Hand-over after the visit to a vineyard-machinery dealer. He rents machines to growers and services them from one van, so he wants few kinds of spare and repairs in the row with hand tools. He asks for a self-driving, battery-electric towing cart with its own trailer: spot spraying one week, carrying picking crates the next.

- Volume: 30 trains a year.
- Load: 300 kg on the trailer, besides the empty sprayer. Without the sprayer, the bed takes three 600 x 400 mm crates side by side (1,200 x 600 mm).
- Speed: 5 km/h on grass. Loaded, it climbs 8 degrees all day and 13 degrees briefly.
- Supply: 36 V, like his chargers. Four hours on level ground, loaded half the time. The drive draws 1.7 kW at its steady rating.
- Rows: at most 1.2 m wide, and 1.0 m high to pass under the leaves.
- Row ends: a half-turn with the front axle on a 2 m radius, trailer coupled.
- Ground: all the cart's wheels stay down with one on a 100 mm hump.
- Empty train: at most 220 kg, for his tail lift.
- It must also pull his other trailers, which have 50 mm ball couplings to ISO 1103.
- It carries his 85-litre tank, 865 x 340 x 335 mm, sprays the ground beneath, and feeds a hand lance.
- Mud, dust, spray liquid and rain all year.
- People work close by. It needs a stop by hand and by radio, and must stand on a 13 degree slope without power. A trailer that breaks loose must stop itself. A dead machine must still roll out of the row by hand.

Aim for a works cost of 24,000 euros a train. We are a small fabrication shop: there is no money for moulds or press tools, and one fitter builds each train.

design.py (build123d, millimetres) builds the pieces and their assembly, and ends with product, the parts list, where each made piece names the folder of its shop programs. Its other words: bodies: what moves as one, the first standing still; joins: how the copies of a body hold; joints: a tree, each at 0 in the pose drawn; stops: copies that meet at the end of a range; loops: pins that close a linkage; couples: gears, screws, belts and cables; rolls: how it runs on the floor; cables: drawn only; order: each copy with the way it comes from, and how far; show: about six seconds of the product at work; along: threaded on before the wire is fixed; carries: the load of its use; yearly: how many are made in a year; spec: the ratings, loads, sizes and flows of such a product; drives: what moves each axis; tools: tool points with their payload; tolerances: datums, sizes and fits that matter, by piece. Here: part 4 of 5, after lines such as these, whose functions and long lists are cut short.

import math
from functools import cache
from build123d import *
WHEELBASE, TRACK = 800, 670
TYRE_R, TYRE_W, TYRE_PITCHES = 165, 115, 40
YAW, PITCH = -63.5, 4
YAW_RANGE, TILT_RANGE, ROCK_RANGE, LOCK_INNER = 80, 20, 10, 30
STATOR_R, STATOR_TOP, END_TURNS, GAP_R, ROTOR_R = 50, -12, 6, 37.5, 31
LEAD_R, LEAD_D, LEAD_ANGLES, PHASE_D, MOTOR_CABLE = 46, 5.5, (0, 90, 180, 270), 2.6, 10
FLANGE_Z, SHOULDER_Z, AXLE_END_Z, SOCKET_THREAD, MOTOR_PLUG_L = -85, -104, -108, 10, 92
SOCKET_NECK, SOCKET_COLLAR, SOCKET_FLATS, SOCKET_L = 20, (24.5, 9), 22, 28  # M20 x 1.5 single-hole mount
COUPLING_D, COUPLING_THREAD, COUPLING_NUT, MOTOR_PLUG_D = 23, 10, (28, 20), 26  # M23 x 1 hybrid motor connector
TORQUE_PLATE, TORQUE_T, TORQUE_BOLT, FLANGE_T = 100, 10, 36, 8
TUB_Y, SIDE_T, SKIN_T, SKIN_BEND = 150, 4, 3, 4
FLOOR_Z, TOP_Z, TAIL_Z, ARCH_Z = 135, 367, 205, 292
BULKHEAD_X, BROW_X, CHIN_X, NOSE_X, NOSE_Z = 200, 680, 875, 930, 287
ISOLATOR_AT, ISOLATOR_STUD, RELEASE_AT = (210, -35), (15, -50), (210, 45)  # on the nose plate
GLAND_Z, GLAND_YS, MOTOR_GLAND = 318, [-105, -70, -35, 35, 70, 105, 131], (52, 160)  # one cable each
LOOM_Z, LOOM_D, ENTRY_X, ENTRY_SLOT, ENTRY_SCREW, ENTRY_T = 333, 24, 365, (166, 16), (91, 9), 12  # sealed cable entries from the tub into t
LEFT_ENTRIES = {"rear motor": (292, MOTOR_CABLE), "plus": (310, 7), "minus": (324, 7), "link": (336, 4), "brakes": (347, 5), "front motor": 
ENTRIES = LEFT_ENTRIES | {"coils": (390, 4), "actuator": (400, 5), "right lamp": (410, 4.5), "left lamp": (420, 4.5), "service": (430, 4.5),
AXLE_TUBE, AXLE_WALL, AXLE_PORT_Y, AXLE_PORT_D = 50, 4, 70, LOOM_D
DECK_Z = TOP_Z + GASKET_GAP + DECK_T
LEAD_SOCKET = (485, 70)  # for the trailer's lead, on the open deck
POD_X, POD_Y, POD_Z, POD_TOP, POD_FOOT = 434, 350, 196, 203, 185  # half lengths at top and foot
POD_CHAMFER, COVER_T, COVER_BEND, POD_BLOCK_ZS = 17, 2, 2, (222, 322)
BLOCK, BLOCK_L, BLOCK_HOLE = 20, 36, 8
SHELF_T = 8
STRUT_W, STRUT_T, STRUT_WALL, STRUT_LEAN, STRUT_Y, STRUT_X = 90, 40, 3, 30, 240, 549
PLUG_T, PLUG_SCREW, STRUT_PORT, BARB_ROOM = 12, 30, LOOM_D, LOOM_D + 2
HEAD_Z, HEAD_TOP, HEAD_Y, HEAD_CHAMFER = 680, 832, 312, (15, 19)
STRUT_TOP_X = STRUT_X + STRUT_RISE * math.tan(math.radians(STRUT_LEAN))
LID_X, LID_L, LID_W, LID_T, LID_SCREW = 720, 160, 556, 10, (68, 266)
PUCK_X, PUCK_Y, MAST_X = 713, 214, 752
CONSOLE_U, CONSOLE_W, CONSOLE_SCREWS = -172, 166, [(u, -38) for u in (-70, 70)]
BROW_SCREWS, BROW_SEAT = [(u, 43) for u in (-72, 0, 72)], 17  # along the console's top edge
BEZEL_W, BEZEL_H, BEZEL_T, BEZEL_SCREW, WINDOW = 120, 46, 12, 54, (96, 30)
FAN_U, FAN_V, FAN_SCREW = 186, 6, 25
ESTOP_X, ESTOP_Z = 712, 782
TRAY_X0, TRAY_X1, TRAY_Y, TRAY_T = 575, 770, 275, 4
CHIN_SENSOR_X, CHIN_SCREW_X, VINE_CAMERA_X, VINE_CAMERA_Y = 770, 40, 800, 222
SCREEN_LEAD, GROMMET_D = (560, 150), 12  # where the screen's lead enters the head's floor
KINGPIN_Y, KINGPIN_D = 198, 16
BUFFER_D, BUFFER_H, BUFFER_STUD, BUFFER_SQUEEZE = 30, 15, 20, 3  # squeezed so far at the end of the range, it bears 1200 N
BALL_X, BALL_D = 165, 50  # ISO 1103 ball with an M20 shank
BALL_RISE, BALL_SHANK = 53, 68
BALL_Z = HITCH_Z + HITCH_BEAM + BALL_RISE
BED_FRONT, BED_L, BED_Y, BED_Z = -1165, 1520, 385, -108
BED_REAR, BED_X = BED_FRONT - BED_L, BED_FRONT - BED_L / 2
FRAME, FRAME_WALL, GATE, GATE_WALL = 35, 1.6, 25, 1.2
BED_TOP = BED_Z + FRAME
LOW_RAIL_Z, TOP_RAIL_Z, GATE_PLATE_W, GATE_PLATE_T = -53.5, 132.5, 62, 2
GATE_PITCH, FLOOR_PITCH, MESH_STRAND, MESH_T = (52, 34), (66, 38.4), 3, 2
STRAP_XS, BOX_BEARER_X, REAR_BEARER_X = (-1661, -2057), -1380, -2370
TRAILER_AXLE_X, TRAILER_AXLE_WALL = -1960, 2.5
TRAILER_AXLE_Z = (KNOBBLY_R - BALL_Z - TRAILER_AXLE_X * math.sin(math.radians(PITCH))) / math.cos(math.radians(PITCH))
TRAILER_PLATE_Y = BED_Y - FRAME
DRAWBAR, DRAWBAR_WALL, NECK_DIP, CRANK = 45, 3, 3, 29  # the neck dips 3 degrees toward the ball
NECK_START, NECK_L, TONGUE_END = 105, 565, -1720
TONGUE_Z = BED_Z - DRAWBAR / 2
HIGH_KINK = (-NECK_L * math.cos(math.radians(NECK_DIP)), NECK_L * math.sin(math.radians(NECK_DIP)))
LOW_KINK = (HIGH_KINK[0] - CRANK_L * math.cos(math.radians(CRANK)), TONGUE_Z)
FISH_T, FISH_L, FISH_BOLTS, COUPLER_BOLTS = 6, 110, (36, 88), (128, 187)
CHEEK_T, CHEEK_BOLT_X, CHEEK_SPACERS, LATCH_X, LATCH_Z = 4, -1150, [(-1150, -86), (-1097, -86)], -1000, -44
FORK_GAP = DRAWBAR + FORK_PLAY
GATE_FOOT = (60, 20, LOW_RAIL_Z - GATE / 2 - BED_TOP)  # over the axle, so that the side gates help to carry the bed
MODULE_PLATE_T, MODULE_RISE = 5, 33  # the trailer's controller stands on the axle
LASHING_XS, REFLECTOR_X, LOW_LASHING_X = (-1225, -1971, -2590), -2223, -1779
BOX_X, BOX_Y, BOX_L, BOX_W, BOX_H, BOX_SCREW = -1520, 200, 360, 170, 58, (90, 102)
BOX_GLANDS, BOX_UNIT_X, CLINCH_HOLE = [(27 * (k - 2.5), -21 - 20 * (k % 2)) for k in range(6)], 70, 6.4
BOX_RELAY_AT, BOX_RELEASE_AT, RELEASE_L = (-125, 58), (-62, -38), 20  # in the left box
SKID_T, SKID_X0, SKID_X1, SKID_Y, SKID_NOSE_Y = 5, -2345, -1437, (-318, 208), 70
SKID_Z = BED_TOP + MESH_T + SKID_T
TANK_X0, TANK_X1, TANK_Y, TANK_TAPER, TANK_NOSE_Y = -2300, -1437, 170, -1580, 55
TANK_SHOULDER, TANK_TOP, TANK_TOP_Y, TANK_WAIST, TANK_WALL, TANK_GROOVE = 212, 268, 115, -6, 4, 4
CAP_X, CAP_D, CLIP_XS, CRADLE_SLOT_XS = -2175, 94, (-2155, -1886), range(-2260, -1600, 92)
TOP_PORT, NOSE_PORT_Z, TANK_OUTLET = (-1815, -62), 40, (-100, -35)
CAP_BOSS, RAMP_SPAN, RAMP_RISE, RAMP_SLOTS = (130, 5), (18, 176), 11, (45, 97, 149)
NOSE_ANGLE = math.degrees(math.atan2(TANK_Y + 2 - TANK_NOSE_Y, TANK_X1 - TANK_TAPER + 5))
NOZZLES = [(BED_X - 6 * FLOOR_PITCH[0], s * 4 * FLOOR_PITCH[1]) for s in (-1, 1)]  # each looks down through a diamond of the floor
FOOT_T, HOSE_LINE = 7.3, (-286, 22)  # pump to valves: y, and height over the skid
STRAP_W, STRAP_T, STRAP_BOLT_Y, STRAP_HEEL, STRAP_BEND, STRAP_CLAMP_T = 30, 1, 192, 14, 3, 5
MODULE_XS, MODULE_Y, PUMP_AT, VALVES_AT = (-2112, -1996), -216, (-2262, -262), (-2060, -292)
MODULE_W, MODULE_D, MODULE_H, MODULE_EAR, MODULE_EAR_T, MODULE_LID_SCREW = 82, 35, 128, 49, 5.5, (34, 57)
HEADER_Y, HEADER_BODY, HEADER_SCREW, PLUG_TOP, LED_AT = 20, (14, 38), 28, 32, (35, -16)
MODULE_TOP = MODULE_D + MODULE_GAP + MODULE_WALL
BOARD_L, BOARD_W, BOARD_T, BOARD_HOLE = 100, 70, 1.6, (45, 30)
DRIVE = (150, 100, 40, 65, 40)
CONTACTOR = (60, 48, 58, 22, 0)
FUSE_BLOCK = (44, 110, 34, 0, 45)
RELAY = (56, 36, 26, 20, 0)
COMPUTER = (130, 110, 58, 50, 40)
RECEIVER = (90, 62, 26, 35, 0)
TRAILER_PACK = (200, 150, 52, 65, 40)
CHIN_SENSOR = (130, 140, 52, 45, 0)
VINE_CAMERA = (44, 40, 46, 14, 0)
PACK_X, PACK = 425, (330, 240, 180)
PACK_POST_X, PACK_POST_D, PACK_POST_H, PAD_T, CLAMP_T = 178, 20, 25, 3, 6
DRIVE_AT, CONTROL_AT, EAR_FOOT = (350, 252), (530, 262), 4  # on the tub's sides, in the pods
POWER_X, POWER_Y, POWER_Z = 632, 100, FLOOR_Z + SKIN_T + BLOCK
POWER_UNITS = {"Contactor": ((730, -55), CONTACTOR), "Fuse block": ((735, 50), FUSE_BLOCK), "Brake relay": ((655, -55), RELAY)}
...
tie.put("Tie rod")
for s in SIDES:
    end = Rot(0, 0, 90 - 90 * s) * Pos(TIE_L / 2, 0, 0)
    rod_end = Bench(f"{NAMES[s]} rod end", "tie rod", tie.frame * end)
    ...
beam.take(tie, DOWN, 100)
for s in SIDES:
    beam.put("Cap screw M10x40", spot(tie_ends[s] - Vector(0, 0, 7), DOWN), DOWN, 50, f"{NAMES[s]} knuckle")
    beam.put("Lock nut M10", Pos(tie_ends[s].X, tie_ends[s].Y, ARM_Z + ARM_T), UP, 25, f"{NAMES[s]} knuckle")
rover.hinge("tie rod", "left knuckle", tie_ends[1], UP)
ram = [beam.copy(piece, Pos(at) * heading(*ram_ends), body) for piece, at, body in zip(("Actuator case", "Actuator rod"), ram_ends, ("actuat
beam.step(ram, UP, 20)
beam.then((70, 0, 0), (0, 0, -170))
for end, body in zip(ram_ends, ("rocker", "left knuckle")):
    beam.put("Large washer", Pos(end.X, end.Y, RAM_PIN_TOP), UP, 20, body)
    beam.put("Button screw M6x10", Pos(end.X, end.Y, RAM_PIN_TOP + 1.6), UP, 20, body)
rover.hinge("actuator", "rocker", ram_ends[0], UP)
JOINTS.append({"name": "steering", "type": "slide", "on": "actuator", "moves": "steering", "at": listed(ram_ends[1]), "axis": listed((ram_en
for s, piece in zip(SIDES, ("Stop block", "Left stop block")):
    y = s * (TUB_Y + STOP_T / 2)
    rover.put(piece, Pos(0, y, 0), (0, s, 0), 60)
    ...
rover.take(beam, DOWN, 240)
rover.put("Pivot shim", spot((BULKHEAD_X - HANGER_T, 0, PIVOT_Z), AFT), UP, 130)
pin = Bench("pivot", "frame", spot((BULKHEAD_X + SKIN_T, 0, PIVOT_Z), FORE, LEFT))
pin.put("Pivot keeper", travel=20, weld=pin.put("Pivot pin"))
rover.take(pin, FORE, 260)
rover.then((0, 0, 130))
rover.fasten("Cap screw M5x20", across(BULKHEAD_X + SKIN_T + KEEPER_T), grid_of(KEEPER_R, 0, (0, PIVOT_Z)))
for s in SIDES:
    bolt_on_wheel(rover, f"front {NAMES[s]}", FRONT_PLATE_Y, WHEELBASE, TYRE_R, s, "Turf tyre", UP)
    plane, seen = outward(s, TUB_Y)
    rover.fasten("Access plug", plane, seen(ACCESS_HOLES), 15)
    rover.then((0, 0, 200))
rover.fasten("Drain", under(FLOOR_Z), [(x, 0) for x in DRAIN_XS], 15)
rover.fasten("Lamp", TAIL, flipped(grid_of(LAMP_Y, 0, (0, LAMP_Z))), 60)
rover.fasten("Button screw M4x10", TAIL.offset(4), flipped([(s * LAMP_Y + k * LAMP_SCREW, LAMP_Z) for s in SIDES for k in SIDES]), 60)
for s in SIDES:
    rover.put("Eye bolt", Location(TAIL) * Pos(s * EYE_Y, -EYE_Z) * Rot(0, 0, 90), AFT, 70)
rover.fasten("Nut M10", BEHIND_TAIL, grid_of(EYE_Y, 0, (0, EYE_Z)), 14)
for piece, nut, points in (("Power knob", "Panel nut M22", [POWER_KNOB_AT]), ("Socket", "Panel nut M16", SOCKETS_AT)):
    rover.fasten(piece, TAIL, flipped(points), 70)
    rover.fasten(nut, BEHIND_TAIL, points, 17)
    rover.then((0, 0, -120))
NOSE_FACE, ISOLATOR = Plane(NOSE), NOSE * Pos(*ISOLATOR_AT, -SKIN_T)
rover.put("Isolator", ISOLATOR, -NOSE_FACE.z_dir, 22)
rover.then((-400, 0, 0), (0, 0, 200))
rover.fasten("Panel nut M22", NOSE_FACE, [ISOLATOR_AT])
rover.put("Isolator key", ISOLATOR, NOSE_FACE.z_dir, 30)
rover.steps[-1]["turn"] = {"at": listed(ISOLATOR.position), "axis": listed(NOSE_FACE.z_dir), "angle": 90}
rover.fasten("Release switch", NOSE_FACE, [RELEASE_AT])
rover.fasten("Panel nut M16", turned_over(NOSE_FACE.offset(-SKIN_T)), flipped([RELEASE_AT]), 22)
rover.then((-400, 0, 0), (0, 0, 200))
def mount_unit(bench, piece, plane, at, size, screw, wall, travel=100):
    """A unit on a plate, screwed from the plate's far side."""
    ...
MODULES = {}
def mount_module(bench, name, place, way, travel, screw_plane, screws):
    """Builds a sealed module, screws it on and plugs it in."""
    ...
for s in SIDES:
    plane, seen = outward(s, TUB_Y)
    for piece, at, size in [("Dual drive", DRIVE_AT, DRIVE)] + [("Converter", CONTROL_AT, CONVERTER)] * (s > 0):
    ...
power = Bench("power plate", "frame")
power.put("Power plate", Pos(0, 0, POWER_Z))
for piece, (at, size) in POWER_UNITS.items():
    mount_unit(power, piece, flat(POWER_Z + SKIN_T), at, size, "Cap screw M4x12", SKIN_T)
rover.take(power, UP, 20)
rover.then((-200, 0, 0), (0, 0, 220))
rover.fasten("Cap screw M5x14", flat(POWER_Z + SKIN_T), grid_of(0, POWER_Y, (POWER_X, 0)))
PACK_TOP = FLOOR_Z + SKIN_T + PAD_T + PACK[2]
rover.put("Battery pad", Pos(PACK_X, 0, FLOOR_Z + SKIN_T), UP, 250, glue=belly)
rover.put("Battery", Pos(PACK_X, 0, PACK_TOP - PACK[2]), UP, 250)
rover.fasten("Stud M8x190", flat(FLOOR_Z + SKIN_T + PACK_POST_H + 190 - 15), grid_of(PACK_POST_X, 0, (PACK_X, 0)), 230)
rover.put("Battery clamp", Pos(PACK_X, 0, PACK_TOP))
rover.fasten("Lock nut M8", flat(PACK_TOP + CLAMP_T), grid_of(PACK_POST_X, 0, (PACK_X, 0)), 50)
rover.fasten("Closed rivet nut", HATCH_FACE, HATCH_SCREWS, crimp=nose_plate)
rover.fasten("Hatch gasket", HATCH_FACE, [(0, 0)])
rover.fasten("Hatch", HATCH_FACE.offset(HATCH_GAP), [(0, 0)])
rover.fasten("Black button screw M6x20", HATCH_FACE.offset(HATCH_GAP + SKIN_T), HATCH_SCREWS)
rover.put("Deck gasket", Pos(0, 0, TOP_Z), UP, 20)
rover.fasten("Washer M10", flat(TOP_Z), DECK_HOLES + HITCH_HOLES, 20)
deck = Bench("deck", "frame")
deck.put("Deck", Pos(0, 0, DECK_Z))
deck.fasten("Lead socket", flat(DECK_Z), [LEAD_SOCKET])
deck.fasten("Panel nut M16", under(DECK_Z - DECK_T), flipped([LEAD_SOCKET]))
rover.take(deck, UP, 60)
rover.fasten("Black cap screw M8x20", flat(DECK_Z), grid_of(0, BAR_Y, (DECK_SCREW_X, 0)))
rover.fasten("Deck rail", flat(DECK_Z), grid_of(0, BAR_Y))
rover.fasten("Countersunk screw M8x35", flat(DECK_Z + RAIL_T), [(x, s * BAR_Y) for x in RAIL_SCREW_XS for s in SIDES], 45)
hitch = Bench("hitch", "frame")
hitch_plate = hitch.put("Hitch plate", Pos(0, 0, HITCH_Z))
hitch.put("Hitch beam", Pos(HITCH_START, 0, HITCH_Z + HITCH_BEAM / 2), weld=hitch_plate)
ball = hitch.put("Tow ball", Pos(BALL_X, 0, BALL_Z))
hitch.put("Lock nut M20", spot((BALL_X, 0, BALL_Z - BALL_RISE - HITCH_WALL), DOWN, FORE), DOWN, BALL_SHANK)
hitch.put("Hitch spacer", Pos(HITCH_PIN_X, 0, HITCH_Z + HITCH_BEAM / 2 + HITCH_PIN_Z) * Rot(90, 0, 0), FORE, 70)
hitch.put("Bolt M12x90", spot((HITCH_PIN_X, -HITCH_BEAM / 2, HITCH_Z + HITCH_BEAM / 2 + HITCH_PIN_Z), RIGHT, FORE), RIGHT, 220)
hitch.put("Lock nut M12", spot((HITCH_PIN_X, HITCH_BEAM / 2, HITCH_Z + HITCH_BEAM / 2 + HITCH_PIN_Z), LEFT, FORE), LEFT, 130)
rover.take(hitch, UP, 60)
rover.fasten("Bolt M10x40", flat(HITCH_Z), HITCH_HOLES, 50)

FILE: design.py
# Struts, head and pod covers
for s in SIDES:
    strut = Bench(f"{NAMES[s]} strut", "frame")
    leg = strut.put("Strut", Pos(STRUT_X, s * STRUT_Y, TOP_Z + PLUG_T) * Rot(0, STRUT_LEAN - 90, 0) * Rot(180, 0, 0))
    strut.put("Strut end", Pos(STRUT_X, s * STRUT_Y, TOP_Z), DOWN, 20, weld=leg)
    strut.put("Strut end", Pos(STRUT_TOP_X, s * STRUT_Y, HEAD_Z - PLUG_T), UP, 20, weld=leg)
    rover.take(strut, UP, 40)
    rover.fasten("Bolt M8x25", under(TOP_Z - SKIN_T - SHELF_T), flipped(grid_of(PLUG_SCREW, 0, (STRUT_X, s * STRUT_Y))))
    rover.fasten("Long snap bush", under(TOP_Z - SKIN_T - SHELF_T), flipped([(STRUT_X, s * STRUT_Y)]), 15, press=shelves[s])
    rover.put("Pod cover", Pos(POD_X, 0, 0) * Rot(0, 0, 90 - 90 * s), (0, s, 0), 220)
    plane, seen = outward(s, POD_Y)
    rover.fasten("Black button screw M5x12", plane, seen([(POD_X + x, z) for x, z in POD_SCREWS]), 60)

head = Bench("head", "frame")
head.put("Head shell")
tray = head.put("Head tray", Pos(0, 0, HEAD_Z + COVER_T), UP, 170)
head.fasten("Snap bush", flat(HEAD_Z + COVER_T + TRAY_T), grid_of(0, STRUT_Y, (STRUT_TOP_X, 0)), 15, press=tray)
head.fasten("Grommet", flat(HEAD_Z + COVER_T), [SCREEN_LEAD], 15)
for piece, at in HEAD_UNITS.items():
    mount_unit(head, piece, flat(HEAD_Z + COVER_T + TRAY_T), at, HEAD_UNIT_SIZES[piece], "Button screw M4x12", COVER_T + TRAY_T, 170)
head.put("Ground sensor", spot((CHIN_SENSOR_X, 0, HEAD_Z), DOWN, FORE), DOWN, 20)
for s in SIDES:
    head.put("Vine camera", spot((VINE_CAMERA_X, s * VINE_CAMERA_Y, HEAD_Z), DOWN, (s, 0, 0)), DOWN, 20)
head.fasten("Button screw M4x10", flat(HEAD_Z + COVER_T), CHIN_SCREWS + VINE_SCREWS, 20)
for wall in (REAR_WALL, FRONT_WALL):
    inside = turned_over(wall.offset(-COVER_T))
    window = Bench("rear window" if wall is REAR_WALL else "front window", "frame", Location(wall))
    bezel = window.put("Camera bezel")
    window.put("Camera glass", way=DOWN, travel=10, glue=bezel)
    head.take(window, wall.z_dir, 30)
    head.put("Stereo camera", Location(wall.offset(-COVER_T)), -wall.z_dir, 8)
    head.fasten("Cap screw M3x10", inside.offset(3), grid_of(BEZEL_SCREW, 0), 14)
    for on, u, v in HEAD_BLOCKS:
        if on is wall:
            head.put("Corner block", Location(wall) * Pos(u, v, -COVER_T - BLOCK / 2) * Rot(0, 90, 0) * Rot(math.copysign(90, -v), 0, 0), -wall.z_dir, 25)
            head.fasten("Button screw M5x12", wall, [(u, block_screw(v)[0])])
inside = turned_over(REAR_WALL.offset(-COVER_T))
head.fasten("Fan grille", REAR_WALL, [(FAN_U, FAN_V)])
head.put("Fan", Location(REAR_WALL) * Pos(FAN_U, FAN_V, -COVER_T), -REAR_WALL.z_dir, 10)
head.fasten("Black button screw M4x16", REAR_WALL.offset(2.5), grid_of(FAN_SCREW, FAN_SCREW, (FAN_U, FAN_V)))
head.fasten("Button screw M5x12", REAR_WALL, [(0, CLIP_V)])
head.put("Cable clip", Location(inside) * Pos(0, -CLIP_V) * Rot(0, 0, 90), inside.z_dir, 14)
head.fasten("Lock nut M5", inside.offset(1.5), [(0, -CLIP_V)], 14)
desk = Bench("console", "frame", Location(REAR_WALL) * Pos(CONSOLE_U, 0))
console = desk.put("Console")
desk.fasten("Screen", SLOPE, [SCREEN_AT], glue=console)
desk.fasten("Push button", SLOPE, BUTTONS_AT)
desk.fasten("Panel nut M12", turned_over(SLOPE.offset(-3)), flipped(BUTTONS_AT), 9.5)
desk.then((12, 0, 0), (0, 0, -60))
head.take(desk, REAR_WALL.z_dir, 40)
head.fasten("Tapping screw", inside, [(CONSOLE_U + u, -v) for u, v in CONSOLE_SCREWS], 14)
head.fasten("Button screw M4x25", REAR_WALL.offset(BROW_SEAT), [(CONSOLE_U + u, v) for u, v in BROW_SCREWS], 40)
head.fasten("Lock nut M4", inside, [(CONSOLE_U + u, -v) for u, v in BROW_SCREWS], 14)
rover.take(head, UP, 80)
rover.fasten("Cap screw M8x20", flat(HEAD_Z + COVER_T + TRAY_T), [p for s in SIDES for p in grid_of(PLUG_SCREW, 0, (STRUT_TOP_X, s * STRUT_Y))])

hood = Bench("hood", "frame")
hood.put("Head hood")
hood.put("Head lid", Pos(LID_X, 0, HEAD_TOP), UP, 20)
hood.fasten("Button screw M5x20", flat(HEAD_TOP + LID_T), LID_SCREWS)
hood.fasten("Lock nut M5", under(HEAD_TOP - COVER_T), flipped(LID_SCREWS), 15)
hood.fasten("Flat antenna", flat(HEAD_TOP + LID_T), grid_of(0, PUCK_Y, (PUCK_X, 0)))
hood.fasten("Mast antenna", flat(HEAD_TOP + LID_T), [(MAST_X, 0)])
hood.fasten("Panel nut M16", under(HEAD_TOP), grid_of(0, PUCK_Y, (PUCK_X, 0)) + [(MAST_X, 0)], 20)
ESTOP = Location(side(-HEAD_Y)) * Pos(ESTOP_X, ESTOP_Z, COVER_T)
hood.put("Stop guard", ESTOP * Pos(0, 0, -COVER_T), RIGHT, 30)
hood.step([hood.copy("Stop button body", ESTOP), hood.copy("Stop button head", ESTOP, "stop button")], RIGHT, 40)
hood.put("Panel nut M22", ESTOP * spot((0, 0, -2 * COVER_T), DOWN), LEFT, 20)
hood.put("Stop button contacts", ESTOP, LEFT, 20)
rover.take(hood, UP, 170)
for s in SIDES:
    plane, seen = outward(s, HEAD_Y)
    rover.fasten("Button screw M5x12", plane, seen(HOOD_SCREWS))
JOINTS.append({"name": "stop button", "type": "slide", "on": "frame", "moves": "stop button", "at": listed(ESTOP.position), "axis": LEFT, "range": [0, 5], "holds_by": ["Stop button body-1", "Stop button head-1"]})

# The trailer's weldment
TRAILER = Pos(BALL_X, 0, BALL_Z) * Rot(0, 0, YAW) * Rot(0, -PITCH, 0)
CROSSWISE, FRAME_Z = Rot(0, 0, 90), BED_Z + FRAME / 2
bed = Bench("bed", "trailer", TRAILER)
bed_sides = [bed.put("Bed side", Pos(BED_X, FRAME / 2 - BED_Y, FRAME_Z))]
bearers = {x: bed.put("Strap bearer" if x in STRAP_XS else "Bed bearer", Pos(x, 0, FRAME_Z) * CROSSWISE, UP, 50, weld=bed_sides[0])
           for x in (BED_FRONT - FRAME / 2, BOX_BEARER_X, *STRAP_XS, REAR_BEARER_X, BED_REAR + FRAME / 2)}
bed_sides.append(bed.put("Bed side", Pos(BED_X, BED_Y - FRAME / 2, FRAME_Z), LEFT, 50, weld=list(bearers.values())))
hangers = [bed.put("Axle hanger", Pos(TRAILER_AXLE_X, s * (TRAILER_PLATE_Y - FLANGE_T / 2) + FLANGE_T / 2, TRAILER_AXLE_Z) * Rot(90, 0, 0), DOWN, 60, weld=rail) for s, rail in zip(SIDES, bed_sides)]
trailer_axle = bed.put("Trailer axle tube", Pos(TRAILER_AXLE_X, 0, TRAILER_AXLE_Z) * CROSSWISE, DOWN, 90, weld=hangers)
MODULE_PLATE_X, MODULE_PLATE_Z = TRAILER_AXLE_X + AXLE_TUBE / 2, TRAILER_AXLE_Z + MODULE_RISE
bed.fasten("Module plate", across(MODULE_PLATE_X), [(0, MODULE_PLATE_Z)], weld=trailer_axle)
cheeks = []
for s in SIDES:
    y = s * (FORK_GAP + CHEEK_T) / 2
    cheeks.append(bed.put("Tongue cheek", Pos(0, y, 0), FORE, 50, weld=bearers[BED_FRONT - FRAME / 2]))
    bed.put("Tongue lug", Pos(STRAP_XS[0], y, BED_Z), DOWN, 30, weld=bearers[STRAP_XS[0]])
    roof = Bench(f"{NAMES[s]} box lid", "trailer", TRAILER * Pos(BOX_X, s * BOX_Y, BED_Z))
    box_lid = roof.put("Box lid", weld=[bearers[BOX_BEARER_X], bearers[STRAP_XS[0]]])
    roof.fasten("Clinch nut", flat(0), grid_of(*BOX_SCREW), 10, press=box_lid)
    bed.take(roof, DOWN, 30)
bed.put("Latch plate", Pos(0, 0, LATCH_Z), UP, 20, weld=cheeks)
bed.put("Floor mesh", Pos(BED_X, 0, BED_TOP), UP, 50, weld=bed_sides + list(bearers.values()))

posts = {(e, s): bed.put("Corner post", Pos(BED_X + e * (BED_L - GATE) / 2, s * (BED_Y - GATE / 2), BED_TOP + POST_L / 2) * Rot(0, 90, 0), UP, 30, weld=rail) for e in SIDES for s, rail in zip(SIDES, bed_sides)}
GATE_Z = (LOW_RAIL_Z + TOP_RAIL_Z) / 2
for s in SIDES:
    rails = [bed.put("Side rail", Pos(BED_X, s * (BED_Y - GATE / 2), z), (0, s, 0), 160 if z > 0 else 40, weld=[posts[e, s] for e in SIDES]) for z in (LOW_RAIL_Z, TOP_RAIL_Z)]
    bed.put("Gate foot", Pos(TRAILER_AXLE_X, s * (BED_Y - GATE / 2), BED_TOP + GATE_FOOT[2] / 2), (0, s, 0), 40, weld=[rails[0], bed_sides[s > 0]])
    bed.put("Side mesh", spot((BED_X, s * (BED_Y - GATE), GATE_Z), (0, -s, 0), FORE), UP, 230, weld=rails)
    plane, seen = outward(s, BED_Y)
    bed.fasten("Lashing eye", plane, seen([(x, TOP_RAIL_Z) for x in LASHING_XS]), weld=rails[1])
    bed.fasten("Lashing eye", plane, seen([(LOW_LASHING_X, LOW_RAIL_Z)]), weld=rails[0])
for e in SIDES:
    x = BED_X + e * (BED_L - GATE) / 2
    rails = [bed.put("End rail", Pos(x, 0, z) * CROSSWISE, UP, 230, weld=[posts[e, s] for s in SIDES]) for z in (LOW_RAIL_Z, TOP_RAIL_Z)]
    for s in SIDES:
        bed.put("Gate plate", Pos(x + e * 7, s * (BED_Y - GATE - GATE_PLATE_W / 2), GATE_Z), (e, 0, 0), 30, weld=[posts[e, s], *rails])
    bed.put("End mesh", spot((x - e * GATE / 2, 0, GATE_Z), (-e, 0, 0), LEFT), UP, 230, weld=rails)

trailer = Bench("trailer", "trailer", TRAILER)
trailer.take(bed, UP, 0)
for (e, s), post in posts.items():
    trailer.put("Post plug", Pos(BED_X + e * (BED_L - GATE) / 2, s * (BED_Y - GATE / 2), BED_TOP + POST_L), UP, 20, press=post)
    trailer.put("Frame plug", spot((BED_X + e * BED_L / 2, s * (BED_Y - FRAME / 2), FRAME_Z), (e, 0, 0), UP), (e, 0, 0), 20, press=bed_sides[s > 0])
plane = across(MODULE_PLATE_X + MODULE_PLATE_T)
mount_module(trailer, "trailer", Location(plane) * Pos(0, MODULE_PLATE_Z) * Rot(0, 0, 90), DOWN, 130, plane, grid_of(0, MODULE_EAR, (0, MODULE_PLATE_Z)))
trailer.fasten("Snap bush", across(TRAILER_AXLE_X + AXLE_TUBE / 2), grid_of(BOX_Y, 0, (0, TRAILER_AXLE_Z)), 20, press=trailer_axle)
for x in STRAP_XS:
    trailer.fasten("Rivet nut", flat(BED_TOP), grid_of(0, STRAP_BOLT_Y, (x, 0)), crimp=bearers[x])
for s in SIDES:
    plane, seen = outward(s, BED_Y)
    trailer.fasten("Reflector", plane, seen([(REFLECTOR_X, TOP_RAIL_Z)]), glue=f"Side rail-{3 + s}")
    bolt_on_wheel(trailer, f"trailer {NAMES[s]}", TRAILER_PLATE_Y, TRAILER_AXLE_X, TRAILER_AXLE_Z, s, "Knobbly tyre", DOWN)
    trailer.then((0, 0, -200))


def cross_bolts(bench, points, half, bolt):
    bench.fasten(bolt, side(-half), points, 90)
    bench.fasten("Lock nut M10", turned_over(side(half)), flipped(points), 25)


def sleeved(tube, at, bolts, butts_on=()):
    """A length of the drawbar with a sleeve welded in at each bolt."""
    bench = Bench(tube.lower(), "trailer", TRAILER * at)
    bench.fasten("Drawbar sleeve", side(0), [(x, 0) for x in bolts], 60, weld=bench.put(tube, weld=butts_on))
    return bench


# Drawbar: its mitres are welded all round and dressed flush at the sides, and the fish plates are bolted over them
NECK = Rot(0, NECK_DIP, 0)
drawbar = Bench("drawbar", "trailer", TRAILER)
drawbar.take(sleeved("Drawbar tongue", Pos(TONGUE_END, 0, TONGUE_Z), TONGUE_HOLES), UP, 0)
for (x, z), tube, plate, angles in ((LOW_KINK, sleeved("Drawbar crank", Pos(LOW_KINK[0], 0, LOW_KINK[1]) * Rot(0, -CRANK, 0), CRANK_HOLES, "Drawbar tongue-1"), "Low fish plate", (180, CRANK)),
                                    (HIGH_KINK, sleeved("Drawbar neck", NECK * Pos(-NECK_L, 0, 0), NECK_HOLES, "Drawbar crank-1"), "High fish plate", (180 + CRANK, -NECK_DIP))):
    drawbar.take(tube, FORE, 60)
    for s in SIDES:
        drawbar.put(plate, Pos(x, s * (DRAWBAR + FISH_T) / 2, z), (0, s, 0), 30)
    cross_bolts(drawbar, [(x + u, z + v) for a in angles for r in FISH_BOLTS for u, v in [polar(r, a)]], DRAWBAR / 2 + FISH_T, "Bolt M10x70")
coupler = [drawbar.copy("Coupler", NECK), drawbar.copy("Coupler jaw", NECK, "coupler latch")]
drawbar.step(coupler, UP, 70)
cross_bolts(drawbar, [polar(-x, -NECK_DIP) for x in COUPLER_BOLTS], COUPLER_Y, "Bolt M10x65")
trailer.take(drawbar, DOWN, 130)
for x, z in CHEEK_SPACERS:
    trailer.put("Cheek spacer", Pos(x, 0, z) * Rot(90, 0, 0), FORE, 100)
cross_bolts(trailer, [(CHEEK_BOLT_X, TONGUE_Z), *CHEEK_SPACERS], FORK_GAP / 2 + CHEEK_T, "Bolt M10x70")
cross_bolts(trailer, [(STRAP_XS[0], TONGUE_Z)], FORK_GAP / 2 + CHEEK_T, "Bolt M10x70")
trailer.put("Latch insert", Pos(LATCH_X, 0, BED_Z), UP, 25, crimp="Drawbar tongue-1")
trailer.put("Latch spacer", Pos(LATCH_X, 0, 0), FORE, 60)
trailer.fasten("Bolt M10x90", flat(LATCH_Z + CHEEK_T), [(LATCH_X, 0)], 90)

# Drive and battery boxes under the bed
BOXES, BOX_FLOOR = {}, -BOX_H - 0.5
for s in SIDES:
    box = BOXES[s] = Bench(f"{NAMES[s]} box", "trailer", TRAILER * Pos(BOX_X, s * BOX_Y, BED_Z))
    box.put("Box pan" if s < 0 else "Pack pan")
    if s < 0:
        mount_unit(box, "Dual drive", flat(BOX_FLOOR), (BOX_UNIT_X, 0), DRIVE, "Button screw M4x12", COVER_T)
        box.fasten("Lock nut M4", flat(BOX_FLOOR + EAR_FOOT), grid_of(*DRIVE[3:], (BOX_UNIT_X, 0)), 50)
    else:
        mount_unit(box, "Trailer pack", flat(BOX_FLOOR), (BOX_UNIT_X, 0), TRAILER_PACK, "Button screw M4x10", COVER_T)
        mount_unit(box, "Brake relay", flat(BOX_FLOOR), BOX_RELAY_AT, RELAY, "Button screw M4x10", COVER_T)
        box.fasten("Release switch", turned_over(side(BOX_W / 2)), flipped([BOX_RELEASE_AT]))
        box.fasten("Panel nut M16", side(BOX_W / 2 - COVER_T), [BOX_RELEASE_AT])
    trailer.gland(turned_over(across(BOX_X - BOX_L / 2)), flipped([(s * BOX_Y + y, BED_Z + z) for y, z in BOX_GLANDS]), COVER_T)
    trailer.take(box, DOWN, 90)
    trailer.fasten("Button screw M5x8", under(BED_Z - 2 * COVER_T), flipped(grid_of(*BOX_SCREW, (BOX_X, s * BOX_Y))), 80)

# Sprayer
sprayer = Bench("sprayer", "trailer", TRAILER)
skid = sprayer.put("Sprayer skid", Pos(0, 0, SKID_Z))
for y in (CRADLE_Y, SKIN_T - CRADLE_Y):
    sprayer.put("Cradle side", Pos(0, y, 0), UP, 30, weld=skid)
for s in SIDES:
    sprayer.put("Cradle ramp", Pos(TANK_TAPER - 5, s * (TANK_Y + 2), 0) * Rot(0, 0, -s * NOSE_ANGLE) * Pos(0, s * (SKIN_T + 1) / 2, 0), UP, 30, weld=skid)
sprayer.put("Cradle end", Pos(TANK_X0 - 0.5, 0, 0), UP, 30, weld=skid)
sprayer.fasten("Nozzle", flat(SKID_Z), NOZZLES, 50)
sprayer.fasten("Panel nut M16", under(SKID_Z - SKID_T), NOZZLES, 40)
sprayer.put("Pump", Pos(*PUMP_AT, SKID_Z))
sprayer.put("Valve block", Pos(*VALVES_AT, SKID_Z))
sprayer.fasten("Cap screw M4x12", flat(SKID_Z + FOOT_T), PUMP_FEET + VALVE_FEET, 150)
for name, x in zip(("pump", "valve"), MODULE_XS):
    mount_module(sprayer, name, Location(side(MODULE_Y)) * Pos(x, SKID_Z + MODULE_H / 2), UP, 160, flat(SKID_Z), grid_of(MODULE_EAR, 0, (x, MODULE_Y - MODULE_D / 2)))
trailer.take(sprayer, UP, 260)
vessel = Bench("tank", "trailer", TRAILER)
tank = vessel.put("Tank")
vessel.put("Tank cap", Pos(CAP_X, 0, TANK_TOP), UP, 30)
vessel.put("Hose elbow", spot((*TOP_PORT, TANK_TOP), UP, AFT), UP, 30)
vessel.put("Hose tee", spot((TANK_X1, 0, NOSE_PORT_Z), FORE, UP), FORE, 30)
SHOULDER = tank_section(0)
SHOULDER_FACE = Plane((0, -(SHOULDER[0][0] + SHOULDER[1][0]) / 2, (SHOULDER[0][1] + SHOULDER[1][1]) / 2), x_dir=FORE, z_dir=(0, TANK_SHOULDER - TANK_TOP, TANK_Y - TANK_TOP_Y))
vessel.fasten("Lance clip", SHOULDER_FACE, [(x, 8) for x in CLIP_XS], weld=tank)
trailer.take(vessel, UP, 260)
for k, x in enumerate(STRAP_XS):
    strap = Bench(f"strap {k + 1}", "trailer", TRAILER * Pos(x, 0, 0))
    strap.put("Strap pad", Pos(0, 0, TANK_TOP - TANK_GROOVE), DOWN, 20, glue=strap.put("Tank strap"))  # self-adhesive
    trailer.take(strap, UP, 350)
trailer.step([trailer.copy("Strap clamp", spot((x, y, SKID_Z + STRAP_T), UP, (y, 0, 0))) for x, y in STRAP_BOLTS], UP, 350)
trailer.fasten("Cap screw M6x30", flat(SKID_Z + STRAP_T + STRAP_CLAMP_T), STRAP_BOLTS, 40)

# Coupling up: with the handle lifted, the ball enters the cup from below and slides forward under its lip
rover.fasten("Lead plug", flat(DECK_Z), [LEAD_SOCKET], 100, press="Lead socket-1")  # magnets hold it, and let go if the trailer breaks loose
neck = Bench("neck", "trailer", TRAILER * NECK)
neck.steps = trailer.steps
neck.take(rover, AFT, 5.5)
neck.then((0, 0, -60), (600, 0, 0))
neck.steps[-1]["aside"] = {coupler[1]: neck.way((0, 0, JAW_LIFT))}
ORDER.extend(neck.steps)
JOINTS.append({"name": "hitch", "type": "ball", "on": "frame", "moves": "trailer", "at": [BALL_X, 0, BALL_Z], "axis": UP,
               "range": {"tilt": [-TILT_RANGE, TILT_RANGE], "lean": [-TILT_RANGE, TILT_RANGE], "turn": [-YAW_RANGE - YAW, YAW_RANGE - YAW]}})
JOINTS.append({"name": "coupler latch", "type": "slide", "on": "trailer", "moves": "coupler latch", "at": neck.point((JAW_PIN[0], 0, 0)), "axis": neck.way(UP), "range": [0, JAW_LIFT], "holds_by": coupler})


# ---- Pieces

AL_SHEET, AL_BAR, STEEL, STAINLESS = "aluminium 5052-H32", "aluminium 6061-T6", "mild steel S235", "stainless steel 304"
BLACK, GRAPHITE, DECK_GREY, ZINC, BRIGHT = "#17181b paint", "#2b2f38 paint", "#9ba0b0 paint", "zinc steel", "aluminium"


def made(material, finish, *names, **more):
    return {name: {"folder": name.lower().replace(" ", "_"), "material": material, "finish": finish, **more} for name in names}


def bought(name, material, finish, grams, *threads, **more):
    return {"bought": name, "material": material, "finish": finish, "grams": grams, **({"threads": list(threads)} if threads else {}), **more}


def thread(male, d, z0, z1, at=(0, 0), pitch=None):
    return {"male": male, "d": d, "pitch": pitch or COARSE.get(d, 1.5), "from": [*at, z0], "to": [*at, z1]}


def tapped_unit(name, finish, grams, size):
    return bought(name, ELECTRICS, finish, grams, *(thread(False, 4, 0, UNIT_THREAD, at) for at in grid_of(*size[3:])))


ELECTRICS = "aluminium and electronics"
HEADER = "sealed panel connector, 24 ways, 8 A, IP67, with flange gasket and leads to the board"
MOTOR = "frameless brushless motor 100 x 17, 36 V, 2.7 N m, 6.7 N m peak, 12 A, Hall sensors and thermistor"
LONG_MOTOR = "frameless brushless motor 100 x 28, 36 V, 4.5 N m, 10.5 N m peak, 15 A, Hall sensors and thermistor"
MOTOR_POLES = "3 x 30 A (35 A peak) and 12 signal poles, keyed, IP67"
GEARS = "planetary reducer set 10:1, 110 N m peak, module 1, case-hardened, sun 12, planets 54 on needle rollers, ring 120"
BRAKE = "flat spring-applied brake 5 N m, 36 V 15 W, 83.5 x 17, with keyed square hub"
ISOLATOR_SWITCH = "battery isolator switch 48 V 100 A, IP67, neck 22 mm, two M8 studs, with key"
ENTRY = "split cable entry frame with gasket and one sealing insert for each of {} cables, IP66"
ACTUATOR = "linear actuator 36 V 3 A, 1500 N, 35 mm/s, stroke 100, self-locking, with CAN drive, position sensor and adjustable end switches, IP66"
COUPLER = "pressed ball coupler 50 mm, 750 kg, for 45 mm square tube, with sprung plunger and safety catch"
STOP_BUTTON = "emergency stop button 22 mm, 40 mm head, twist release, 2 NC"
ROD_END = "rod end M10, male, right-hand, bore 10, 14 kN"
MESH = "expanded steel mesh, sheared to {} x {}, diamonds {}, strand 3 x 2"
FLOOR_MESH = (BED_L - 2 * GATE - 4, 2 * (BED_Y - GATE) - 4, FLOOR_PITCH)
SIDE_MESH, END_MESH = (BED_L - 2 * GATE - 6, 178, GATE_PITCH), (2 * (BED_Y - GATE) - 6, 178, GATE_PITCH)

PIECES = {
    **made("aluminium A356", "#d9d8d0 paint", "Hub shell"),
    **made("aluminium A356", "#c4c7cc paint", "Hub cover"),
    **made(AL_BAR, BRIGHT, "Rim ring", "Stub axle", "Motor housing", "Bearing shield", "Rotor hub", "Camera bezel"),
    **made(AL_SHEET, BRIGHT, "Stop block", "Left stop block", "Power plate", "Head tray", "Battery clamp"),
    **made(STEEL, ZINC, "Torque plate", "Upright", "Kingpin ear", "Steering arm", "Actuator anchor", "Tie rod", "Cheek spacer", "Latch spacer", "Hitch spacer"),
    **made(STEEL, ZINC, "Actuator pin", threads=[thread(False, 6, 0, -10)]),
    **made(AL_SHEET, GRAPHITE, "Side plate", "Belly", "Nose plate", "Hatch", "Hanger web", "Tail panel", "Tail rib", "Rear hanger", "Front hanger", "Axle flange", "Left pod frame", "Right pod frame",
           "Pod lug", "Strut shelf", "Pod cover", "Strut end", "Head shell", "Head hood", "Stop guard"),
    **made(AL_BAR, GRAPHITE, "Top bar", "Cross bar", "Grab bar", "Front axle tube", "Corner block", "Strut", "Rear beam", "Pivot tube"),
    **made(AL_BAR, GRAPHITE, "Battery post", threads=[thread(False, 8, PACK_POST_H, PACK_POST_H - 17)]),
    **made(AL_SHEET, DECK_GREY, "Deck"),
    **made(AL_BAR, "#b4b7c2 paint", "Deck rail"),
    **made("rubber EPDM", "black rubber", "Battery pad"),
    **made("foam", "black rubber", "Deck gasket", "Hatch gasket", "Module gasket", "Strap pad"),  # closed-cell EPDM
    **made("ASA", "#555a69 plastic", "Head lid"),
    **made("PA12", "#3d414e plastic", "Console"),
    **made("PA12", "black plastic", "Fan grille", "Module box", "Module lid"),
    **made(STEEL, BLACK, "Hitch plate", "Hitch beam", "Bed side", "Bed bearer", "Strap bearer", "Corner post", "Side rail", "End rail", "Gate plate", "Trailer axle tube", "Axle hanger", "Tongue cheek", "Tongue lug",
           "Latch plate", "Gate foot", "Module plate", "Box lid", "Drawbar neck", "Drawbar crank", "Drawbar tongue", "Drawbar sleeve", "High fish plate", "Low fish plate"),
    **made(AL_SHEET, BLACK, "Box pan", "Pack pan", "Sprayer skid", "Cradle side", "Cradle ramp", "Cradle end"),
    **made(STAINLESS, "stainless steel", "Tank strap", "Strap clamp", "Kingpin", "Pivot pin", "Pivot keeper"),
    **made("FR4", "green", "Controller board"),
    "Stator stack": bought(MOTOR, "laminated silicon steel", "steel", 290),
    "Stator winding": bought(MOTOR, "copper, potted", "copper", 270),

    "Magnet ring": bought(MOTOR, "steel ring with neodymium magnets", "nickel", 200),
    "Long stator stack": bought(LONG_MOTOR, "laminated silicon steel", "steel", 480),
    "Long stator winding": bought(LONG_MOTOR, "copper, potted", "copper", 325),
    "Long magnet ring": bought(LONG_MOTOR, "steel ring with neodymium magnets", "nickel", 330),
    "Sun shaft": bought(GEARS, "case-hardening steel 16MnCr5", "steel", 76),
    "Planet": bought(GEARS, "case-hardening steel 16MnCr5", "steel", 112),
    "Ring gear": bought(GEARS, "case-hardening steel 16MnCr5", "steel", 250),
    "Planet carrier": bought(GEARS, "steel C45", "steel", 580),
    "Brake body": bought(BRAKE, STEEL, ZINC, 450),
    "Brake disc": bought(BRAKE, "steel, with a friction lining on each face", "black", 50),
    "Brake hub": bought(BRAKE, "steel C45", "steel", 28),
    "Rotor key": bought("parallel key DIN 6885 A 4 x 4 x 25", "steel C45", "steel", 3),
    "Brake key": bought("parallel key DIN 6885 A 4 x 4 x 10", "steel C45", "steel", 1.15),
    "Wave washer": bought("wave spring washer for bearing 6001, 27.6 x 23 x 0.3, 40 N", "spring steel", "steel", 0.43, flexible=True),
    "Encoder": bought("on-axis magnetic encoder module with centring ring, 14 bit, 5 V", "FR4", "green", 5),
    "Encoder magnet": {"bought": "MAGNET 6x3"},
    **{f"Bearing 6001 {ring} ring": {"bought": "BEARING 6001"} for ring in ("inner", "outer")},
    **{f"Bearing 6203 {ring} ring": bought("ball bearing 6203, 17 x 40 x 12, C3", "bearing steel 100Cr6", "steel", grams) for ring, grams in (("inner", 20), ("outer", 45))},
    **{f"Bearing 6812 {ring} ring": bought("thin-section ball bearing 6812, 60 x 78 x 10, C3", "bearing steel 100Cr6", "steel", grams) for ring, grams in (("inner", 35), ("outer", 70))},
    "O-ring": {"bought": "ORING 132.4x2"},
    "Shaft seal": bought("rotary shaft seal 60 x 72 x 7, type AS, nbr", "rubber NBR", "black rubber", 20),
    "Turf tyre": bought("pneumatic tyre 13 x 5.00-6, turf tread, tubeless, 130 kg", "rubber NR", "#232428 rubber", 1900),
    "Knobbly tyre": bought("pneumatic tyre 145/70-6, knobbly tread, tubeless, 200 kg", "rubber NR", "#1d1e22 rubber", 2600),
    "Valve": bought("screw-in tyre valve M6, with sealing washer and cap", "brass C360", "black", 7, thread(True, 6, 0, -6.5)),
    "Motor socket": bought(f"sealed M23 hybrid motor socket, {MOTOR_POLES}, mounting thread M20 x 1.5 with O-ring", "brass C360", "nickel", 55,
                           thread(True, SOCKET_NECK, 0, -SOCKET_THREAD), thread(True, COUPLING_D, SOCKET_L, SOCKET_L - COUPLING_THREAD - 2, pitch=1)),
    "Motor plug": bought(f"sealed M23 hybrid motor plug with vibration-proof coupling nut, {MOTOR_POLES}, moulded on a 10 mm cable", "PA6", "black plastic", 80,
                         thread(False, COUPLING_D, SOCKET_L - COUPLING_THREAD, SOCKET_L, pitch=1)),
    "Lead sleeve": bought("silicone sleeve 5.7 x 3.2 x 6.5", "silicone", "white rubber", 0.15),
    "Pivot bush": bought("flanged plain bush 25 x 28 x 16.5, flange 35, plastic", "PA6", "grey plastic", 4),
    "Pivot shim": bought("shim washer DIN 988, 25 x 35 x 2", STAINLESS, "stainless steel", 7.4),
    "Kingpin bush": bought("flanged plain bush 16 x 18 x 17, flange 24, plastic", "PA6", "grey plastic", 2),
    "Buffer": bought("rubber buffer 30 x 15, one stud M8", "rubber NR", "black rubber", 30, thread(True, 8, 0, -BUFFER_STUD)),
    "Rod end eye": bought(ROD_END, STEEL, ZINC, 37, thread(True, 10, -48, -19)),
    "Rod end ball": bought(ROD_END, "bearing steel 100Cr6", "chrome", 17),
    "Actuator case": bought(ACTUATOR, "aluminium", "#2a2a2c paint", 1000),
    "Actuator rod": bought(ACTUATOR, STAINLESS, "stainless steel", 250),
    "Tow ball": bought("tow ball 50 mm, ISO 1103, shank M20", "alloy steel 42CrMo4", "chrome", 890, thread(True, 20, -BALL_RISE, -BALL_RISE - BALL_SHANK, pitch=2.5)),
    "Coupler": bought(COUPLER, STEEL, ZINC, 1100),
    "Coupler jaw": bought(COUPLER, STEEL, ZINC, 480),
    "Lamp": bought("amber LED marker lamp 12 V 2 W, IP67", "PC", "#f07d14 plastic", 45),
    "Eye bolt": bought("eye bolt DIN580 M10, 230 kg, stainless A2", STAINLESS, "stainless steel", 93, thread(True, 10, -17, 0)),
    "Isolator": bought(ISOLATOR_SWITCH, "PA6", "black plastic", 160, thread(True, 22, 0, 16)),
    "Isolator key": bought(ISOLATOR_SWITCH, "PA6", "#b3202a plastic", 7),
    "Power knob": bought("sealed rotary switch 22 mm, 48 V 2 A, with moulded lead, IP67", "PA6", "#b3202a plastic", 30, thread(True, 22, 0, -22)),
    "Release switch": bought("sealed key switch 16 mm, two changeover contacts, 48 V 3 A, IP67", "brass C360", "nickel", 25, thread(True, 16, 0, -RELEASE_L)),
    "Socket": bought("sealed panel socket M16 with cap, 15 A", "brass C360", "nickel", 25, thread(True, 16, 0, -18)),
    "Lead socket": bought("sealed magnetic panel socket M16 with cap, 7 spring contacts, 15 A, keyed cone", "brass C360", "nickel", 30, thread(True, 16, 0, -18)),
    "Lead plug": bought("sealed magnetic breakaway cable plug, 7 poles, 15 A, keyed cone, holds 80 N", "PA6", "black plastic", 30),
    "Snap bush": bought("snap bush for a 24 mm hole, bore 21", "PA6", "black plastic", 1),
    "Long snap bush": bought("snap bush for a 24 mm hole, bore 21, 11 long", "PA6", "black plastic", 1.5),
    "Grommet": bought("rubber grommet for a 12 mm hole, 12 x 8, 2 mm panel", "rubber", "black rubber", 0.95, flexible=True),
    "Access plug": bought("blind rubber grommet for a 16 mm hole, 4 mm panel", "rubber EPDM", "black rubber", 1.4, flexible=True),
    "Pod plug": bought("blind rubber grommet for a 16 mm hole, 3 mm panel", "rubber EPDM", "black rubber", 1.3, flexible=True),
    "Drain": bought("duckbill drain grommet for a 16 mm hole, 3 mm panel", "rubber EPDM", "black rubber", 1.5, flexible=True),
    "Right cable entry": bought(ENTRY.format(len(ENTRIES)), "PA6", "black plastic", 80),
    "Left cable entry": bought(ENTRY.format(len(LEFT_ENTRIES)), "PA6", "black plastic", 80),
    "Post plug": bought("tube end plug or cap, plug for tube 25 x 25 x 1-2.5", "polyethylene", "black plastic", 3.7),
    "Frame plug": bought("tube end plug or cap, plug for tube 35 x 35 x 1-2.5", "polyethylene", "black plastic", 6.3),
    "Header": bought(HEADER, "PBT-GF30", "black plastic", 24),
    "Header gasket": bought(HEADER, "silicone", "#d8602a rubber", 0.4),
    "Module plug": bought("sealed cable connector, 24 ways, 8 A, keyed, with thumb latch, IP67", "PBT-GF30", "black plastic", 28),
    "Light pipe": bought("light pipe 3 x 24, round head", "PC", "clear", 0.25),
    "Cable gland": bought("long-thread cable gland M16 x 1.5 x 10, for cable of 4.5 to 10 mm, IP68", "PA6", "black plastic", 7, thread(True, 16, 0, -10)),
    **{f"Panel nut M{d}": bought(f"brass panel nut M{d} x {pitch}, {flats} across", "brass C360", "nickel", round(0.0085 * high * (0.866 * flats**2 - 0.785 * d**2), 1), thread(False, d, 0, high, pitch=pitch)) for d, (flats, high, pitch) in PANEL_NUTS.items()},
    "Stop button body": bought(STOP_BUTTON, "PA6", "black plastic", 14, thread(True, 22, -13, -0.5)),
    "Stop button head": bought(STOP_BUTTON, "PA6", "#d8222a plastic", 14),
    "Stop button contacts": bought(STOP_BUTTON, "PA6", "grey plastic", 28),
    "Screen": bought("sealed touch display 4.3 inch, 12 V 3 W", "PC", "#7f8498 plastic", 110),
    "Push button": bought("sealed push button 12 mm, 1 NO", "PA6", "black plastic", 5, thread(True, 12, 0, -12, pitch=0.75)),
    "Stereo camera": bought("stereo camera, USB 3, 5 V 3 W, IP65", "aluminium", "black paint", 120),
    "Camera glass": bought("coated glass window 100.6 x 34.6 x 2", "glass", "clear", 17),
    "Fan": bought("axial fan 60 x 60 x 25, 12 V 2 W, IP68, with M4 inserts", "PBT-GF30", "black plastic", 60, *(thread(False, 4, 0, -25, at) for at in grid_of(FAN_SCREW, FAN_SCREW))),
    "Flat antenna": bought("flat GNSS antenna 66 mm, stud M16", "ASA", "#3d414e plastic", 90, thread(True, 16, 0, -20)),
    "Mast antenna": bought("LTE and radio puck antenna 88 mm, stud M16", "ASA", "black plastic", 160, thread(True, 16, 0, -20)),
    "Cable clip": bought("P-clip 11 mm, nylon", "PA6", "black plastic", 2),
    "Dual drive": bought("dual brushless motor drive 36 V, 2 x 15 A, 2 x 35 A peak, CAN, safe torque off, brake line looped through apart from its supply, IP65", ELECTRICS, "#24262b paint", 750),
    "Converter": bought("DC-DC converter 36 V to 12 V, 150 W, short-circuit proof, IP67", ELECTRICS, BRIGHT, 380),
    "Contactor": tapped_unit("contactor 48 V 120 A with precharge and mirror contact, coil 12 V 3 W", "black plastic", 400, CONTACTOR),
    "Fuse block": tapped_unit("fuse block 58 V, main 100 A, branches 2 x 60 A, 15 A, 2 x 10 A and 2 x 5 A, with return stud", "#7a1f1f plastic", 220, FUSE_BLOCK),
    "Brake relay": tapped_unit("safety relay, force-guided, 4 NO and 1 NC, 48 V 6 A, coil 12 V 1 W, IP67", "#d9b514 plastic", 70, RELAY),
    "Vision computer": tapped_unit("vision computer 12 V 40 W, IP65", BRIGHT, 850, COMPUTER),
    "Satellite receiver": tapped_unit("dual-antenna RTK receiver with inertial sensor, 12 V 3 W, IP67", "#b3202a paint", 150, RECEIVER),
    "Radio modem": tapped_unit("LTE modem and remote-stop radio, 12 V 5 W, IP67", "#23477d paint", 160, RECEIVER),
    "Trailer pack": tapped_unit("lithium battery 36 V 11 Ah, 70 A, IP67, with management board, fuses, contactor, thermistor, 5 A charge input and unswitched 3 A outlet", "#23477d plastic", 2900, TRAILER_PACK),
    "Ground sensor": bought("ground-looking depth sensor 12 V 6 W, IP67", "aluminium", BLACK, 520, *(thread(False, 4, 0, UNIT_THREAD, at) for at in grid_of(0, CHIN_SENSOR[3], (CHIN_SCREW_X, 0)))),
    "Vine camera": tapped_unit("vine camera 12 V 2 W, IP67", BLACK, 110, VINE_CAMERA),
    "Battery": bought("lithium battery 36 V 90 Ah, 3.2 kWh, 150 A, IP67, with management board and thermistor", "aluminium and cells", "#23477d paint", 18000),
    "Floor mesh": bought(MESH.format(*FLOOR_MESH), STEEL, BLACK, 3600),
    "Side mesh": bought(MESH.format(*SIDE_MESH), STEEL, BLACK, 850),
    "End mesh": bought(MESH.format(*END_MESH), STEEL, BLACK, 410),
    "Lashing eye": bought("weld-on lashing eye 48 mm", STAINLESS, "stainless steel", 30),
    "Reflector": bought("white reflector 120 x 18, self-adhesive", "acrylic", "#d5d8d4 plastic", 9),
    "Rivet nut": bought("blind rivet nut M6, flat head, sheet 0.5-3, steel", STEEL, ZINC, 4, thread(False, 6, -7.5, -14)),
    "Closed rivet nut": bought("blind rivet nut M6, flat head, closed end, sheet 0.5-3, steel", STEEL, ZINC, 5, thread(False, 6, -7.5, -17)),
    "Latch insert": bought("blind rivet nut M10, flat head, sheet 1-3.5, steel", STEEL, ZINC, 10, thread(False, 10, -10, -20)),
    "Tank": bought("spot sprayer tank 85 l, rotationally moulded", "HDPE", "#d6d8e0 plastic", 5200, thread(True, CAP_D, TANK_TOP + CAP_BOSS[1] + 1, TANK_TOP + 22, (CAP_X, 0), 5), thread(False, 21, TANK_TOP, TANK_TOP - 8, TOP_PORT, 1.814),
                   {"male": False, "d": 21, "pitch": 1.814, "from": [TANK_X1, 0, NOSE_PORT_Z], "to": [TANK_X1 - 8, 0, NOSE_PORT_Z]}),
    "Tank cap": bought("vented tank cap 94 mm", "PP", "#1b211f plastic", 80, thread(False, CAP_D, CAP_BOSS[1] + 1, 22, pitch=5)),
    "Hose elbow": bought("hose elbow G1/2 to 12 mm barb", "PP", "black plastic", 18, thread(True, 21, 0, -9, pitch=1.814)),
    "Hose tee": bought("hose tee G1/2 with two 12 mm barbs and a 3 mm stirring jet", "PP", "black plastic", 20, thread(True, 21, 0, -9, pitch=1.814)),
    "Nozzle": bought("bulkhead spray nozzle M16, 110 degree flat fan, 1.6 l/min at 3 bar, with drip stop and 8 mm barb", "PP", "black plastic", 12, thread(True, 16, 0, -12)),
    "Lance clip": bought("spin-weld lance clip 16 mm", "HDPE", "black plastic", 9),
    "Pump": bought("diaphragm pump 24 V 200 W, 15 l/min, 6 bar, with filter, pressure switch and a PWM stage for 36 V, IP65", "PP", "black plastic", 2300),
    "Valve block": bought("manifold of four solenoid valves 12 V 0.3 A, with relief valve, flow and pressure sensor, two barbs and two self-closing couplings", "PP", "black plastic", 680),
    "Tapping screw": {"bought": "TAPPING 2.9x9.5"},
    "Clinch nut": {"bought": "CLINCH M5"},
    "Large washer": bought("large washer DIN 9021, 6.4 x 18 x 1.6", STAINLESS, "stainless steel", 2.8),
    "Washer M10": {"bought": "ISO7089 M10"},
    "Axle screw": {"bought": "ISO10642 M8x25", "finish": ZINC},  # 10.9, tightened to 18 kN
    "Thin nut M10": {"bought": "ISO4035 M10"},
}
# Screws in tapped holes, and plain nuts, go in with thread locker, which also seals the threads that pass the deck's gasket
STANDARDS = {"set screw": "ISO4026", "cap screw": "ISO4762", "button screw": "ISO7380", "countersunk screw": "ISO10642", "bolt": "ISO4017", "lock nut": "ISO10511", "nut": "ISO4032", "stud": "ROD"}

for name in sorted(set(PLACES) - set(PIECES)):
    kind, size = name.removeprefix("Black ").rsplit(" ", 1)
    PIECES[name] = {"bought": f"{STANDARDS[kind.lower()]} {size}", "finish": "blackened steel" if name.startswith("Black") else "stainless steel"}

# Supply rails
#   36 V traction, 100 A: battery, main fuse, isolator, contactor, then a 60 A branch to each dual drive (2 x 26 A at peak torque) and 5 A to the steering actuator; back by the return stud.
#   36 V logic, taken between isolator and contactor: 10 A for the converter and the rover's controller; 10 A for the trailer's lead, which feeds the trailer's three modules. No motor hangs on it.
#   36 V charge, 15 A: from the tail socket to the battery's side of the isolator. The red knob on the tail wakes the battery's management board.
#   36 V brakes, 5 A: from the battery's side of the isolator through the brake relay to the four coils (1.7 A); on the trailer, from its pack's unswitched outlet through its own relay.
#   12 V, 12 A: the converter, up the left strut to the computer, which passes 12 V and 5 V on to cameras, receivers, screen and fan.
#   12 V, 3 A: each board's own regulator; the rover's also feeds all switched outputs, 2 A together.
#   36 V trailer, 70 A: the trailer's pack with its own fuses and contactor, topped up at 5 A through the lead; feeds its drive (2 x 35 A at peak torque) and the pump.
# Drivers and inputs
#   Each hub motor's cable (3 x 2.5 mm2 and 12 thin cores) plugs into the M23 socket on its axle, and carries phases, Hall sensors, thermistor, encoder and brake coil to one channel of a dual drive:
#   left wheels to the left pod, right wheels to the right pod, the trailer's to its right box. The steering actuator has its own CAN drive.
#   Rover module: contactor on output 1, lamps on outputs 2 and 3, brake relay on output 4, their mirror contacts on an input, CAN to the drives, the actuator, the computer and the trailer.
#   Trailer module: the pack's contactor on output 1, brake relay on output 4. Pump module: the pump's speed on output 1. Valve module: four solenoids, flow and pressure inputs.
#   The bus is terminated in the plugs at its two ends. The pump's power stage is drawn as part of the pump
# Stop loop
#   The button's two NC contacts and the radio stop lie between the 12 V of the rover's board and its outputs. The lead carries that switched 12 V on to the other boards.
#   Opening the loop, or pulling the lead, drops the contactors and brake relays behind it. Wheel drives, steering and pump lose their supply, and the valves shut.
#   Each relay opens the brake line with two contacts in series and the drives' safe torque off with two more, so a motor that is still turning cannot hold its brake off.
# Brake release
#   A key switch on the nose, and one on the trailer's left box, bridges the relay's brake contacts and holds safe torque off open: that vehicle then rolls by hand, switched off or uncoupled.
#   With a flat battery, a charger or spare pack on the tail socket or on the trailer's lead feeds the coils.
# Pods, head and boxes only keep off spray and knocks: what is in them is sealed on its own.
# A thin cable is drawn once for all its cores, return included, and a hose ends at the tip of the barb that it is clamped on

CABLES = []
BEND = 3.5  # radius, in diameters
CHARGE_CABLE, FEED_CABLE = 7.5, 5  # 2 x 2.5 mm2 from the charge socket, 2 x 0.75 mm2 to the trailer's socket


def cable(d, corners, finish="black rubber"):
    """Lays a cable straight from corner to corner, each (body, point), and round each corner."""
    ways = [(b[1] - a[1]).normalized() for a, b in zip(corners, corners[1:])]
    through = [(*corners[0], ways[0])]
    for (body, at), before, after in zip(corners[1:], ways, ways[1:]):
        half = math.radians(before.get_angle(after)) / 2
        lead, rise = BEND * d * math.tan(half), BEND * d * (1 / math.cos(half) - 1)
        if lead > 0.2:
            through += [(body, at - before * lead, before), (body, at + (after - before).normalized() * rise, (before + after).normalized()), (body, at + after * lead, after)]
    through.append((*corners[-1], ways[-1]))
    CABLES.append({"d": d, "finish": finish, "through": [[body, [round(v, 2) for v in at], listed(way)] for body, at, way in through]})


def through_bulkhead(y):
    """From the rear bay through a gland, and up over the battery."""
    return [(140, y, GLAND_Z), (BULKHEAD_X + 18, y, GLAND_Z), (BULKHEAD_X + 46, y, LOOM_Z)]


def into_pod(s, name, y, out):
    """Out of the tub at y through a cable's own insert."""
    return [(ENTRIES[name][0], y, LOOM_Z), (ENTRIES[name][0], s * out, LOOM_Z)]


def to_plug(name, k, out=28):
    """From behind into the k-th of twelve places on a module's plug."""
    x, y, back = 5 * (-1) ** k, HEADER_Y + 7.5 * (k // 2 - 2.5), MODULE_TOP + PLUG_TOP
    return MODULES[name].on((x, y, back + out), (x, y, back))


PLUG_BACK = TUB_Y + MODULE_TOP + PLUG_TOP


def to_controller(name, y, k, out=28):
    """From over the battery to the rover's module."""
    return rover.on(*into_pod(-1, name, y, PLUG_BACK + out)) + to_plug("rover", k, out)


def up_strut(s, u, z):
    top = STRUT_TOP_X + u, s * STRUT_Y
    return [(STRUT_X + u, s * STRUT_Y, 300), (STRUT_X + u, s * STRUT_Y, TOP_Z + PLUG_T + 8), (*top, HEAD_Z - PLUG_T - 8), (*top, z)]


def stud(name):
    piece = "Contactor" if name in STUDS["Contactor"] else "Fuse block"
    at, size = POWER_UNITS[piece]
    return Vector(*at, POWER_Z + SKIN_T + size[2] + 10) + STUDS[piece][name]


def from_relay(u, v, z):
    x, y = POWER_UNITS["Brake relay"][0]
    return [(x + u, y + v, POWER_Z + SKIN_T + RELAY[2]), (x + u, y + v, z)]


def up_from(name, z):
    at = stud(name)
    return [at, (at.X, at.Y, z)]


def down_to(name, z):
    return up_from(name, z)[::-1]


def motor_cable(name, corners):
    """From the plug on the axle; behind the socket, three phases and the sensors' lead run to the winding, a pair to the brake, and a lead to the encoder."""
    hub, fixed, length = HUBS[name]
    cable(MOTOR_CABLE, hub.on((0, 0, AXLE_END_Z - MOTOR_PLUG_L), body=fixed) + corners)
    leads = [(PHASE_D, angle, LEAD_R, STATOR_TOP - length - END_TURNS, colour) for angle, colour in zip(LEAD_ANGLES, ("yellow", "green", "blue", "grey"))]
    for d, angle, r, z, colour in leads + [(1.5, 45, 26, BRAKE_BACK, "red")]:
        run = (4, AXLE_END_Z + SOCKET_THREAD), (4, RECESS_Z + 1.7), (r, RECESS_Z + 1.7), (r, z)
        cable(d, hub.on(*((*polar(r, angle), z) for r, z in run), body=fixed), f"{colour} plastic")
    cable(2.5, hub.on((0, 0, AXLE_END_Z + SOCKET_THREAD), (0, 0, BRAKE_BACK - BOARD_T), body=fixed), "white plastic")


TERMINAL = (PACK_X + 143, 70, PACK_TOP + 5.5)
RED = "red rubber"


def to_drive(s, name, y):
    """From over the battery into a pod, and round into the drive's face."""
    x, face = ENTRIES[name][0], TUB_Y + DRIVE[2]
    return into_pod(s, name, s * y, face + 42) + [(x, s * (face + 42), DRIVE_AT[1]), (x, s * face, DRIVE_AT[1])]


# Traction
cable(8, rover.on(TERMINAL, (610, *TERMINAL[1:]), *down_to("battery", TERMINAL[2])), RED)
cable(8, rover.on((TERMINAL[0], -TERMINAL[1], TERMINAL[2]), (640, -TERMINAL[1], TERMINAL[2]), *down_to("return", 262)))
for s, end, z in ((1, "main", 250), (-1, "in", 290)):
    cable(8, rover.on((ISOLATOR * Pos(-4, s * ISOLATOR_STUD[0], ISOLATOR_STUD[1] + 4)).position, *down_to(end, z)), RED)
cable(8, rover.on(*up_from("out", 262), *down_to("traction in", 262)), RED)
cable(4, rover.on(stud("in") + (0, 4, -4), *down_to("logic in", stud("in").Z - 4)), RED)
for s in SIDES:
    cable(7, rover.on(*up_from(NAMES[s], 290 + 6 * s), (630, s * 96, LOOM_Z - 2.5), *to_drive(s, "plus", 96)), RED)
    cable(7, rover.on(stud("return") + (-3.5, 2 * s, -4), stud("return") + (-55, 20 * s, -4), (630, s * 87, LOOM_Z + 4.5), *to_drive(s, "minus", 87)))

# Brakes
cable(4, rover.on(*up_from("brakes", 240), *from_relay(20, 10, 240)[::-1]), RED)
cable(4, rover.on(*((NOSE * Pos(*RELEASE_AT, -RELEASE_L - out)).position for out in (0, 20)), (720, -15, 280), *from_relay(20, -10, 280)[::-1]))
for s in SIDES:
    cable(5, rover.on(*from_relay(0, 10 * s, 270), (625, s * 115, LOOM_Z), *to_drive(s, "brakes", 115)), "yellow plastic")

# Wheels and steering
for s in SIDES:
    knuckle = Bench("knuckle", f"{NAMES[s]} knuckle", Pos(0, s * KINGPIN_Y, 0) * Rot(0, 0, STEER[s]))
    y, z, riser = s * MOTOR_GLAND[0], MOTOR_GLAND[1], BULKHEAD_X + 47
    motor_cable(f"rear {NAMES[s]}", knuckle.on((0, -s * 85, TYRE_R)) + rover.on((-25, s * 12, z - 5), (90, s * 12, z - 5), body="rocker")
                + rover.on((140, y, z), (riser, y, z), (riser, y, LOOM_Z + 8), *to_drive(s, "rear motor", 100)))
    motor_cable(f"front {NAMES[s]}", rover.on((WHEELBASE, s * AXLE_PORT_Y, TYRE_R), (WHEELBASE, s * AXLE_PORT_Y, 250), (760, s * 120, 300), (640, s * 106, LOOM_Z), *to_drive(s, "front motor", 106)))
actuator = Bench("actuator", "actuator", PLACES["Actuator case"][0])
